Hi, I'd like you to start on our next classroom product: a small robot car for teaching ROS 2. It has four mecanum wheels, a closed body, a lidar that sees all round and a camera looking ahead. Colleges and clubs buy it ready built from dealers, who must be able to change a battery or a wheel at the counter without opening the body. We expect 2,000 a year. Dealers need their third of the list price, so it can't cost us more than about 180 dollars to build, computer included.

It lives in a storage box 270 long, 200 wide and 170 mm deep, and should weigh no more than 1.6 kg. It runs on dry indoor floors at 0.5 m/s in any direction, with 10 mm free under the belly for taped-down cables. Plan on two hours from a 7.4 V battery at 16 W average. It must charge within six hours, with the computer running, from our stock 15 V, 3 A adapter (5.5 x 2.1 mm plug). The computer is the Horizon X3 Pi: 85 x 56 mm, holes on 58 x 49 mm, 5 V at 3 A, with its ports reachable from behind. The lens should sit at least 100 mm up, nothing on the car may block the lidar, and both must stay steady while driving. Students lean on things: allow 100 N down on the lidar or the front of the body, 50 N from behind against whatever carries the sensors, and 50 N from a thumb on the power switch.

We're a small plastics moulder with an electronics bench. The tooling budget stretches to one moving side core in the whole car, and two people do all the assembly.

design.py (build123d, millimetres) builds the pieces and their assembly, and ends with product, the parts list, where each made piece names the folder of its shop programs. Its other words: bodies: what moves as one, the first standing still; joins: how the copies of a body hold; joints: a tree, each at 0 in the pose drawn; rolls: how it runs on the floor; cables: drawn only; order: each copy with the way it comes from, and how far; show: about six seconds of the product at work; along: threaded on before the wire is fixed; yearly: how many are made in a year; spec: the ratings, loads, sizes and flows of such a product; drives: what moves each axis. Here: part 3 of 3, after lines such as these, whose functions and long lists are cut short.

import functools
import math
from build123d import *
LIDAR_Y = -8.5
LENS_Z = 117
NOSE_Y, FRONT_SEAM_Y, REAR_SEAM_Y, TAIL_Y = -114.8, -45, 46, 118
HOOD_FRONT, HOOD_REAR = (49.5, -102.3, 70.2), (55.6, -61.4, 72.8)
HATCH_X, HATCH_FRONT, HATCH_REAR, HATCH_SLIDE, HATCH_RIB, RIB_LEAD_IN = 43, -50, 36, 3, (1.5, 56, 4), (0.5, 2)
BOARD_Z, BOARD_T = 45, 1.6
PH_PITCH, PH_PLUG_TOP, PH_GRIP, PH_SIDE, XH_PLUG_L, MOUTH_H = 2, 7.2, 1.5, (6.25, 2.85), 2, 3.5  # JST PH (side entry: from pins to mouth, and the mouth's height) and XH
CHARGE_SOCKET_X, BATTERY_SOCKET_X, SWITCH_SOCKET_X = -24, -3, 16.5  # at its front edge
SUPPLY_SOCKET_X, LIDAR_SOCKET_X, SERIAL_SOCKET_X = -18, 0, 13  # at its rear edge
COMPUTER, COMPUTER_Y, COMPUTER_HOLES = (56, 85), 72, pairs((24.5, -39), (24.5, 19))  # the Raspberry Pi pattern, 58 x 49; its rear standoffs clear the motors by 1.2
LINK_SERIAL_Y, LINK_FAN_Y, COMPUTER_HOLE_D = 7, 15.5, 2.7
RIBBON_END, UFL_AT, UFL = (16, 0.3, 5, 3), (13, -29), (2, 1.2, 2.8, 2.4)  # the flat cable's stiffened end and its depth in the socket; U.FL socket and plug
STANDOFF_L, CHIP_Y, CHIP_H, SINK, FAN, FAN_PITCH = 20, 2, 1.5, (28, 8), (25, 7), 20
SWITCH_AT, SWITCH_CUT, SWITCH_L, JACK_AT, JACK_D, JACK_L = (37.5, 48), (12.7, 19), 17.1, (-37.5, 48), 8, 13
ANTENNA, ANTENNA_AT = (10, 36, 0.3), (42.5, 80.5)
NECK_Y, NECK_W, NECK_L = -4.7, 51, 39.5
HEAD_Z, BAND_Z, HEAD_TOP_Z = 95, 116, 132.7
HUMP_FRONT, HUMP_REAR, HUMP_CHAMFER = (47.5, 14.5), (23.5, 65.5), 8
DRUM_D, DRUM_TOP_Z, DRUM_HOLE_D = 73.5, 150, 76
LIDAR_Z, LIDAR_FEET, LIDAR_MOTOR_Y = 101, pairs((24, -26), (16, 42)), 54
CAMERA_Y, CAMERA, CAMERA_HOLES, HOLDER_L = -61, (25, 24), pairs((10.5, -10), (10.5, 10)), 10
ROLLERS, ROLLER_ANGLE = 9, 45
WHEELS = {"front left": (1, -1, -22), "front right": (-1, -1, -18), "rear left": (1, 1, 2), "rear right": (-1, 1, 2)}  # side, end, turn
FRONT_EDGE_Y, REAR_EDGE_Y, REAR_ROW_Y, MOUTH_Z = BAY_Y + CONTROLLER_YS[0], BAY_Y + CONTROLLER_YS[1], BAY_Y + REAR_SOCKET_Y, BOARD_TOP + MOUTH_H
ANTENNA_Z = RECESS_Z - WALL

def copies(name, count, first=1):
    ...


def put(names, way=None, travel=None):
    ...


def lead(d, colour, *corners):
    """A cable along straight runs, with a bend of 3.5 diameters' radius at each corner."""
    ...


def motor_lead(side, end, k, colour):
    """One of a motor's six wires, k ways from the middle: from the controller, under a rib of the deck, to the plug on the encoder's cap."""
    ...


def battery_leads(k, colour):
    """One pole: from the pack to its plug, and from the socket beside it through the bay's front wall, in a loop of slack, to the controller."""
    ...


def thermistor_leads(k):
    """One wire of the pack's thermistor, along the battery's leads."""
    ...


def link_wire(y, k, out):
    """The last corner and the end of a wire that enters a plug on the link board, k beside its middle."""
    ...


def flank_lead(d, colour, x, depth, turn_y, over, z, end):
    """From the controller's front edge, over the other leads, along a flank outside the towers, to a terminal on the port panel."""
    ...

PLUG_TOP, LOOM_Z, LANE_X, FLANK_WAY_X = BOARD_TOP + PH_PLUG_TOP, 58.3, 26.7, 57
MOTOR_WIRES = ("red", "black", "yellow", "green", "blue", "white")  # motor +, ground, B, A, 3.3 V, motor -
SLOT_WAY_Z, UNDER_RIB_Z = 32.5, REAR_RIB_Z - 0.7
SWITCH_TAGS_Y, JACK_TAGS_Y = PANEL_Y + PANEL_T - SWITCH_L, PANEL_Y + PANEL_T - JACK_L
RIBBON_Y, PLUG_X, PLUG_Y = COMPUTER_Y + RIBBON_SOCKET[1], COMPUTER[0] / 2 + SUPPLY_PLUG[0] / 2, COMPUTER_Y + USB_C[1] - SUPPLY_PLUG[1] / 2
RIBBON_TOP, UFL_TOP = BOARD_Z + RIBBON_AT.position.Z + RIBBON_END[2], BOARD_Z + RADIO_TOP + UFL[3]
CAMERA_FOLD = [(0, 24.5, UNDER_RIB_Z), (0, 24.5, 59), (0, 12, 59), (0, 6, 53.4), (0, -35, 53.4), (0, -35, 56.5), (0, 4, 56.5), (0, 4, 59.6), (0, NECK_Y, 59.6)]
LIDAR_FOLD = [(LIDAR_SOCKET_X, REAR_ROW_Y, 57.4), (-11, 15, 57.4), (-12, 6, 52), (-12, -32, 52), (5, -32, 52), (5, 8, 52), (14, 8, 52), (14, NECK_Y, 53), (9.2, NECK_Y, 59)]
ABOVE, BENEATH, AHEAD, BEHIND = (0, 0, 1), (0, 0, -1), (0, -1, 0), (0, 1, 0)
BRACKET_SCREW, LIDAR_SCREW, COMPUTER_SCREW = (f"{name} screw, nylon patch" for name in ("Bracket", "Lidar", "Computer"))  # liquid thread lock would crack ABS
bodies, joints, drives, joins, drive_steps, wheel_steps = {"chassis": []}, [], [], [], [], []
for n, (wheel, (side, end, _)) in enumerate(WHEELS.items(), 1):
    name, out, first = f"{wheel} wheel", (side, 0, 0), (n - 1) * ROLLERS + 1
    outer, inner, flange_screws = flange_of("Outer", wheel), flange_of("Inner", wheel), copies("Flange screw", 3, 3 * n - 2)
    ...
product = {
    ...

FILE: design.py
    "joins": joins + [[name, "Tray-1", "press"] for name in copies("Insert M3", 17) + copies("Insert M2.5", 4)] + [
        ["Battery pad-1", "Tray-1", "glue"], ["Lens glass-1", "Lens-1", "glue"], ["Heat sink-1", "Computer-1", "glue"], ["Antenna-1", "Tail shell-1", "glue"],
        ["Power switch-1", "Port panel-1", "snap"], ["Header socket-1", "Link board-1", "solder"],
        *([name, "Computer-1", "press"] for name in ("Supply plug-1", "Camera plug-1", "Antenna plug-1", "Header socket-1")),
        ["Pack plug-1", "Pack socket-1", "press"], ["Pack socket-1", "Battery hatch-1", "rests"]],
    "rolls": {"along": list(AHEAD), "wheels": [[f"{wheel} wheel", *copies("Roller tread", ROLLERS, n * ROLLERS + 1)] for n, wheel in enumerate(WHEELS)]},
    # Rails: battery 7.4 V (8.4 V charged), 8.5 A at most, from the pack through the 10 A fuse F1 and the power switch; 5 V, 5 A from the converter U3;
    #   3.3 V, 0.8 A from the regulator U4. The power switch cuts the drives and all else.
    # Charge: 15 V, 2.1 A at most, from a 3 A wall adapter (up to 24 V does no harm) through the 3 A fuse F2 and the diode D5 to the charger U7, which gives 1.5 A up to 8.38 V,
    #   ends by its 4.4 h timer, and waits while the pack's thermistor on J11 is outside 0 to 40 C. A red light under the deck's slot shows that it charges.
    #   Meanwhile Q2 parts the converter from the pack, and the adapter feeds it.
    # Wheel motors (1.4 A stalled): bridges U1 (left) and U2 (right), limited to 1.5 A, which also brake; encoders: 3.3 V, timers 1 to 4 of U5, which caps the wheels at 225 rpm; a six-wire lead each, J4 to J7.
    # Computer: 5 V, 3 A from J8 to its USB-C socket; serial link from J10 to the link board on its header. Fan: 5 V, 0.1 A from the link board. Antenna: coaxial lead to the radio.
    # Lidar and its motor: 5 V, 0.4 A, run signal and UART 5 on J9, by a five-way ribbon up the neck. Camera: 3.3 V and MIPI by a flat cable from the computer.
    "cables": [
        *(motor_lead(side, end, side * (k - 2.5), colour) for side, end, _ in WHEELS.values() for k, colour in enumerate(MOTOR_WIRES)),
        *(cable for k, colour in ((1, "red"), (-1, "black")) for cable in battery_leads(k, colour) + thermistor_leads(k)),
        *(flank_lead(2, "red", SWITCH_SOCKET_X + 2 * k, 8, FRONT_EDGE_Y - 10.5 + 1.5 * k, 54.5, 46.5 + 1.5 * k, (SWITCH_AT[0], SWITCH_TAGS_Y, SWITCH_AT[1] + 2.5 * k)) for k in (1, -1)),
        *(flank_lead(1.6, colour, CHARGE_SOCKET_X - 1.25 * k, -XH_PLUG_L, FRONT_EDGE_Y - 9 + k, MOUTH_Z, 46.5 + k, (JACK_AT[0], JACK_TAGS_Y, JACK_AT[1] + 1.5 * k))
          for k, colour in ((1, "black"), (-1, "red"))),
        *(lead(1.4, colour, (SUPPLY_SOCKET_X + 1.25 * k, REAR_EDGE_Y + XH_PLUG_L, MOUTH_Z), (SUPPLY_SOCKET_X + 1.25 * k, 31, MOUTH_Z + 0.15 - 0.75 * k),
               (PLUG_X + 1.25 * k, 31, MOUTH_Z + 0.15 - 0.75 * k), (PLUG_X + 1.25 * k, PLUG_Y, MOUTH_Z)) for k, colour in ((1, "red"), (-1, "black"))),
        lead(0.8, "grey", (SERIAL_SOCKET_X, REAR_ROW_Y, PLUG_TOP), (SERIAL_SOCKET_X, REAR_ROW_Y, 57), (SERIAL_SOCKET_X, 25.6, 57), (SERIAL_SOCKET_X, 25.8, 49.2),
             (SERIAL_SOCKET_X, 34, 54.2), *link_wire(LINK_SERIAL_Y, 0, 11)),
        *(lead(0.8, colour, (2 + k, COMPUTER_Y + CHIP_Y - FAN[0] / 2, 57.5), (2 + k, 56, 57.5), *link_wire(LINK_FAN_Y, -k, 10.5 + k))
          for k, colour in ((1, "black"), (-1, "red"))),
        lead(1, "white", (LIDAR_SOCKET_X, REAR_ROW_Y, PLUG_TOP), *LIDAR_FOLD, (9.2, NECK_Y, LIDAR_Z + 3), (3, LIDAR_Y + 17, LIDAR_Z + 3)),
        lead(0.3, "white", (0, RIBBON_Y, RIBBON_TOP), (0, RIBBON_Y, RIBBON_TOP + 1.6), (0, 31.4, RIBBON_TOP + 1.6), (0, 29.4, UNDER_RIB_Z), *CAMERA_FOLD,
             (0, NECK_Y, LIDAR_Z), (0, -48, LIDAR_Z), (0, -48, LENS_Z - 2), (0, CAMERA_Y + BOARD_T + 2.5, LENS_Z - 2)),
        lead(1.1, "black", (ANTENNA_AT[0], ANTENNA_AT[1] - 15, ANTENNA_Z - 0.9), (ANTENNA_AT[0], 61, ANTENNA_Z - 2), (36, 52, 56), (36, COMPUTER_Y + UFL_AT[1], 55),
             (22, COMPUTER_Y + UFL_AT[1], UFL_TOP + 0.6), (UFL_AT[0] + UFL[2], COMPUTER_Y + UFL_AT[1], UFL_TOP - 0.7))],
    "order": [
        put("Tray-1"), put(copies("Insert M3", 16) + copies("Insert M2.5", 4), ABOVE, 30), put("Insert M3-17", BENEATH, 10),
        put(copies("Standoff", 4), ABOVE, 30), *drive_steps,
        {"group": "panel", "steps": [put("Port panel-1"), put(["Power switch-1", "Charge socket-1"], BEHIND, 22), put("Socket nut-1", AHEAD, 15)]},
        put("@panel", ABOVE, 30),
        {"group": "computer", "steps": [put("Computer-1"), put("Heat sink-1", ABOVE, 20), put("Fan-1", ABOVE, 15), put(copies("Fan screw", 2), ABOVE, 16)]},
        {"put": ["@computer"], "path": [[0, -5.5, 0], [0, 0, 30]]}, put([f"{COMPUTER_SCREW}-{n}" for n in (1, 3, 4)], ABOVE, 25),
        put("Controller-1", ABOVE, 25), put(copies("Controller screw", 4), ABOVE, 25), put("Supply plug-1", (1, 0, 0), 8),
        put([*copies("Motor plug", 4), "Serial plug-1", "Thermistor plug-1"], ABOVE, 12), put(["Power plug-2", "Battery plug-1"], AHEAD, 8),
        {"put": ["Power plug-1"], "path": [[0, 4.5, 0], [0, 0, 15]]}, put("Link standoff-1", ABOVE, 25),
        {"group": "link", "steps": [put("Link board-1"), put("Header socket-1", BENEATH, 5), put(["Link plug-1", "Fan plug-1"], (1, 0, 0), 8)]},
        put("@link", ABOVE, 15), put(f"{COMPUTER_SCREW}-2", ABOVE, 25),
        {"group": "tail", "steps": [put("Tail shell-1"), put("Antenna-1", BENEATH, 50)]},
        put("Nose shell-1", ABOVE, 55), put("@tail", ABOVE, 55), put(copies("Shell screw", 2) + copies("Shell screw", 2, 7), BENEATH, 50), put("Antenna plug-1", ABOVE, 15),
        {"group": "camera", "steps": [put("Camera carrier-1"), put("Camera-1", AHEAD, 10), put(copies("Camera screw", 4), AHEAD, 20)]},
        {"group": "lens", "steps": [put(["Lens-1", "Lens glass-1"]), put("Lock ring-1", BEHIND, 18)]},
        {"group": "head", "steps": [put("Neck-1"), put("Head base-1", ABOVE, 10), put(copies("Base screw", 4), ABOVE, 30),
                                    put("@camera", ABOVE, 30), put(copies("Carrier screw", 2), ABOVE, 35),
                                    put(["Lidar base-1", "Lidar drum-1"], ABOVE, 25), put(copies(LIDAR_SCREW, 4), BENEATH, 45),
                                    put("Head cover-1", ABOVE, 55), put(copies("Cover screw", 4), BENEATH, 65), put("@lens", AHEAD, 15)]},
        {"group": "top", "steps": [put("Deck shell-1"), put("@head", ABOVE, 10), put(copies("Neck screw", 4), BENEATH, 45)]},
        put(["Lidar plug-1", "Camera plug-1"], ABOVE, 12),  # from above and in view, while the top lies on its side beside the car
        put("@top", ABOVE, 55), put(copies("Shell screw", 4, 3), BENEATH, 45),
        put("Battery pad-1", BENEATH, 30), put("Battery-1", BENEATH, 30),
        {"group": "pack lead", "steps": [put("Pack socket-1"), put("Pack plug-1", BEHIND, 6)]}, put("@pack lead", BENEATH, 20),
        {"put": ["Battery hatch-1"], "path": [[0, HATCH_SLIDE, 0], [0, 0, -10]]}, put("Hatch screw-1", BENEATH, 12), *wheel_steps],
    "show": [{"move": {"lidar": 720}, "seconds": 1, "steady": True}, {"move": {"roll": 300, "lidar": 2160}, "seconds": 2},
             {"move": {"lidar": 2880}, "seconds": 1, "steady": True}, {"move": {"roll": 0, "lidar": 4320}, "seconds": 2}],
    "spec": {"grams": 1350, "size": [178, 236, 150], "volts": 7.4, "watts": 16, "run_hours": 2,  # mass: an estimate, from the sum of its groups
             # a hand on the lidar, on the hood and against the head; a thumb on the switch
             "loads": [{"on": "Lidar drum-1", "newtons": 100, "way": list(BENEATH), "at": [0, LIDAR_Y, DRUM_TOP_Z]},
                       {"on": "Nose shell-1", "newtons": 100, "way": list(BENEATH), "at": [0, *HOOD_REAR[1:]]},
                       {"on": "Head cover-1", "newtons": 50, "way": list(AHEAD), "at": [0, HUMP_REAR[1], BAND_Z]},
                       {"on": "Power switch-1", "newtons": 50, "way": list(AHEAD), "at": [SWITCH_AT[0], TAIL_Y, SWITCH_AT[1]]}]},
}
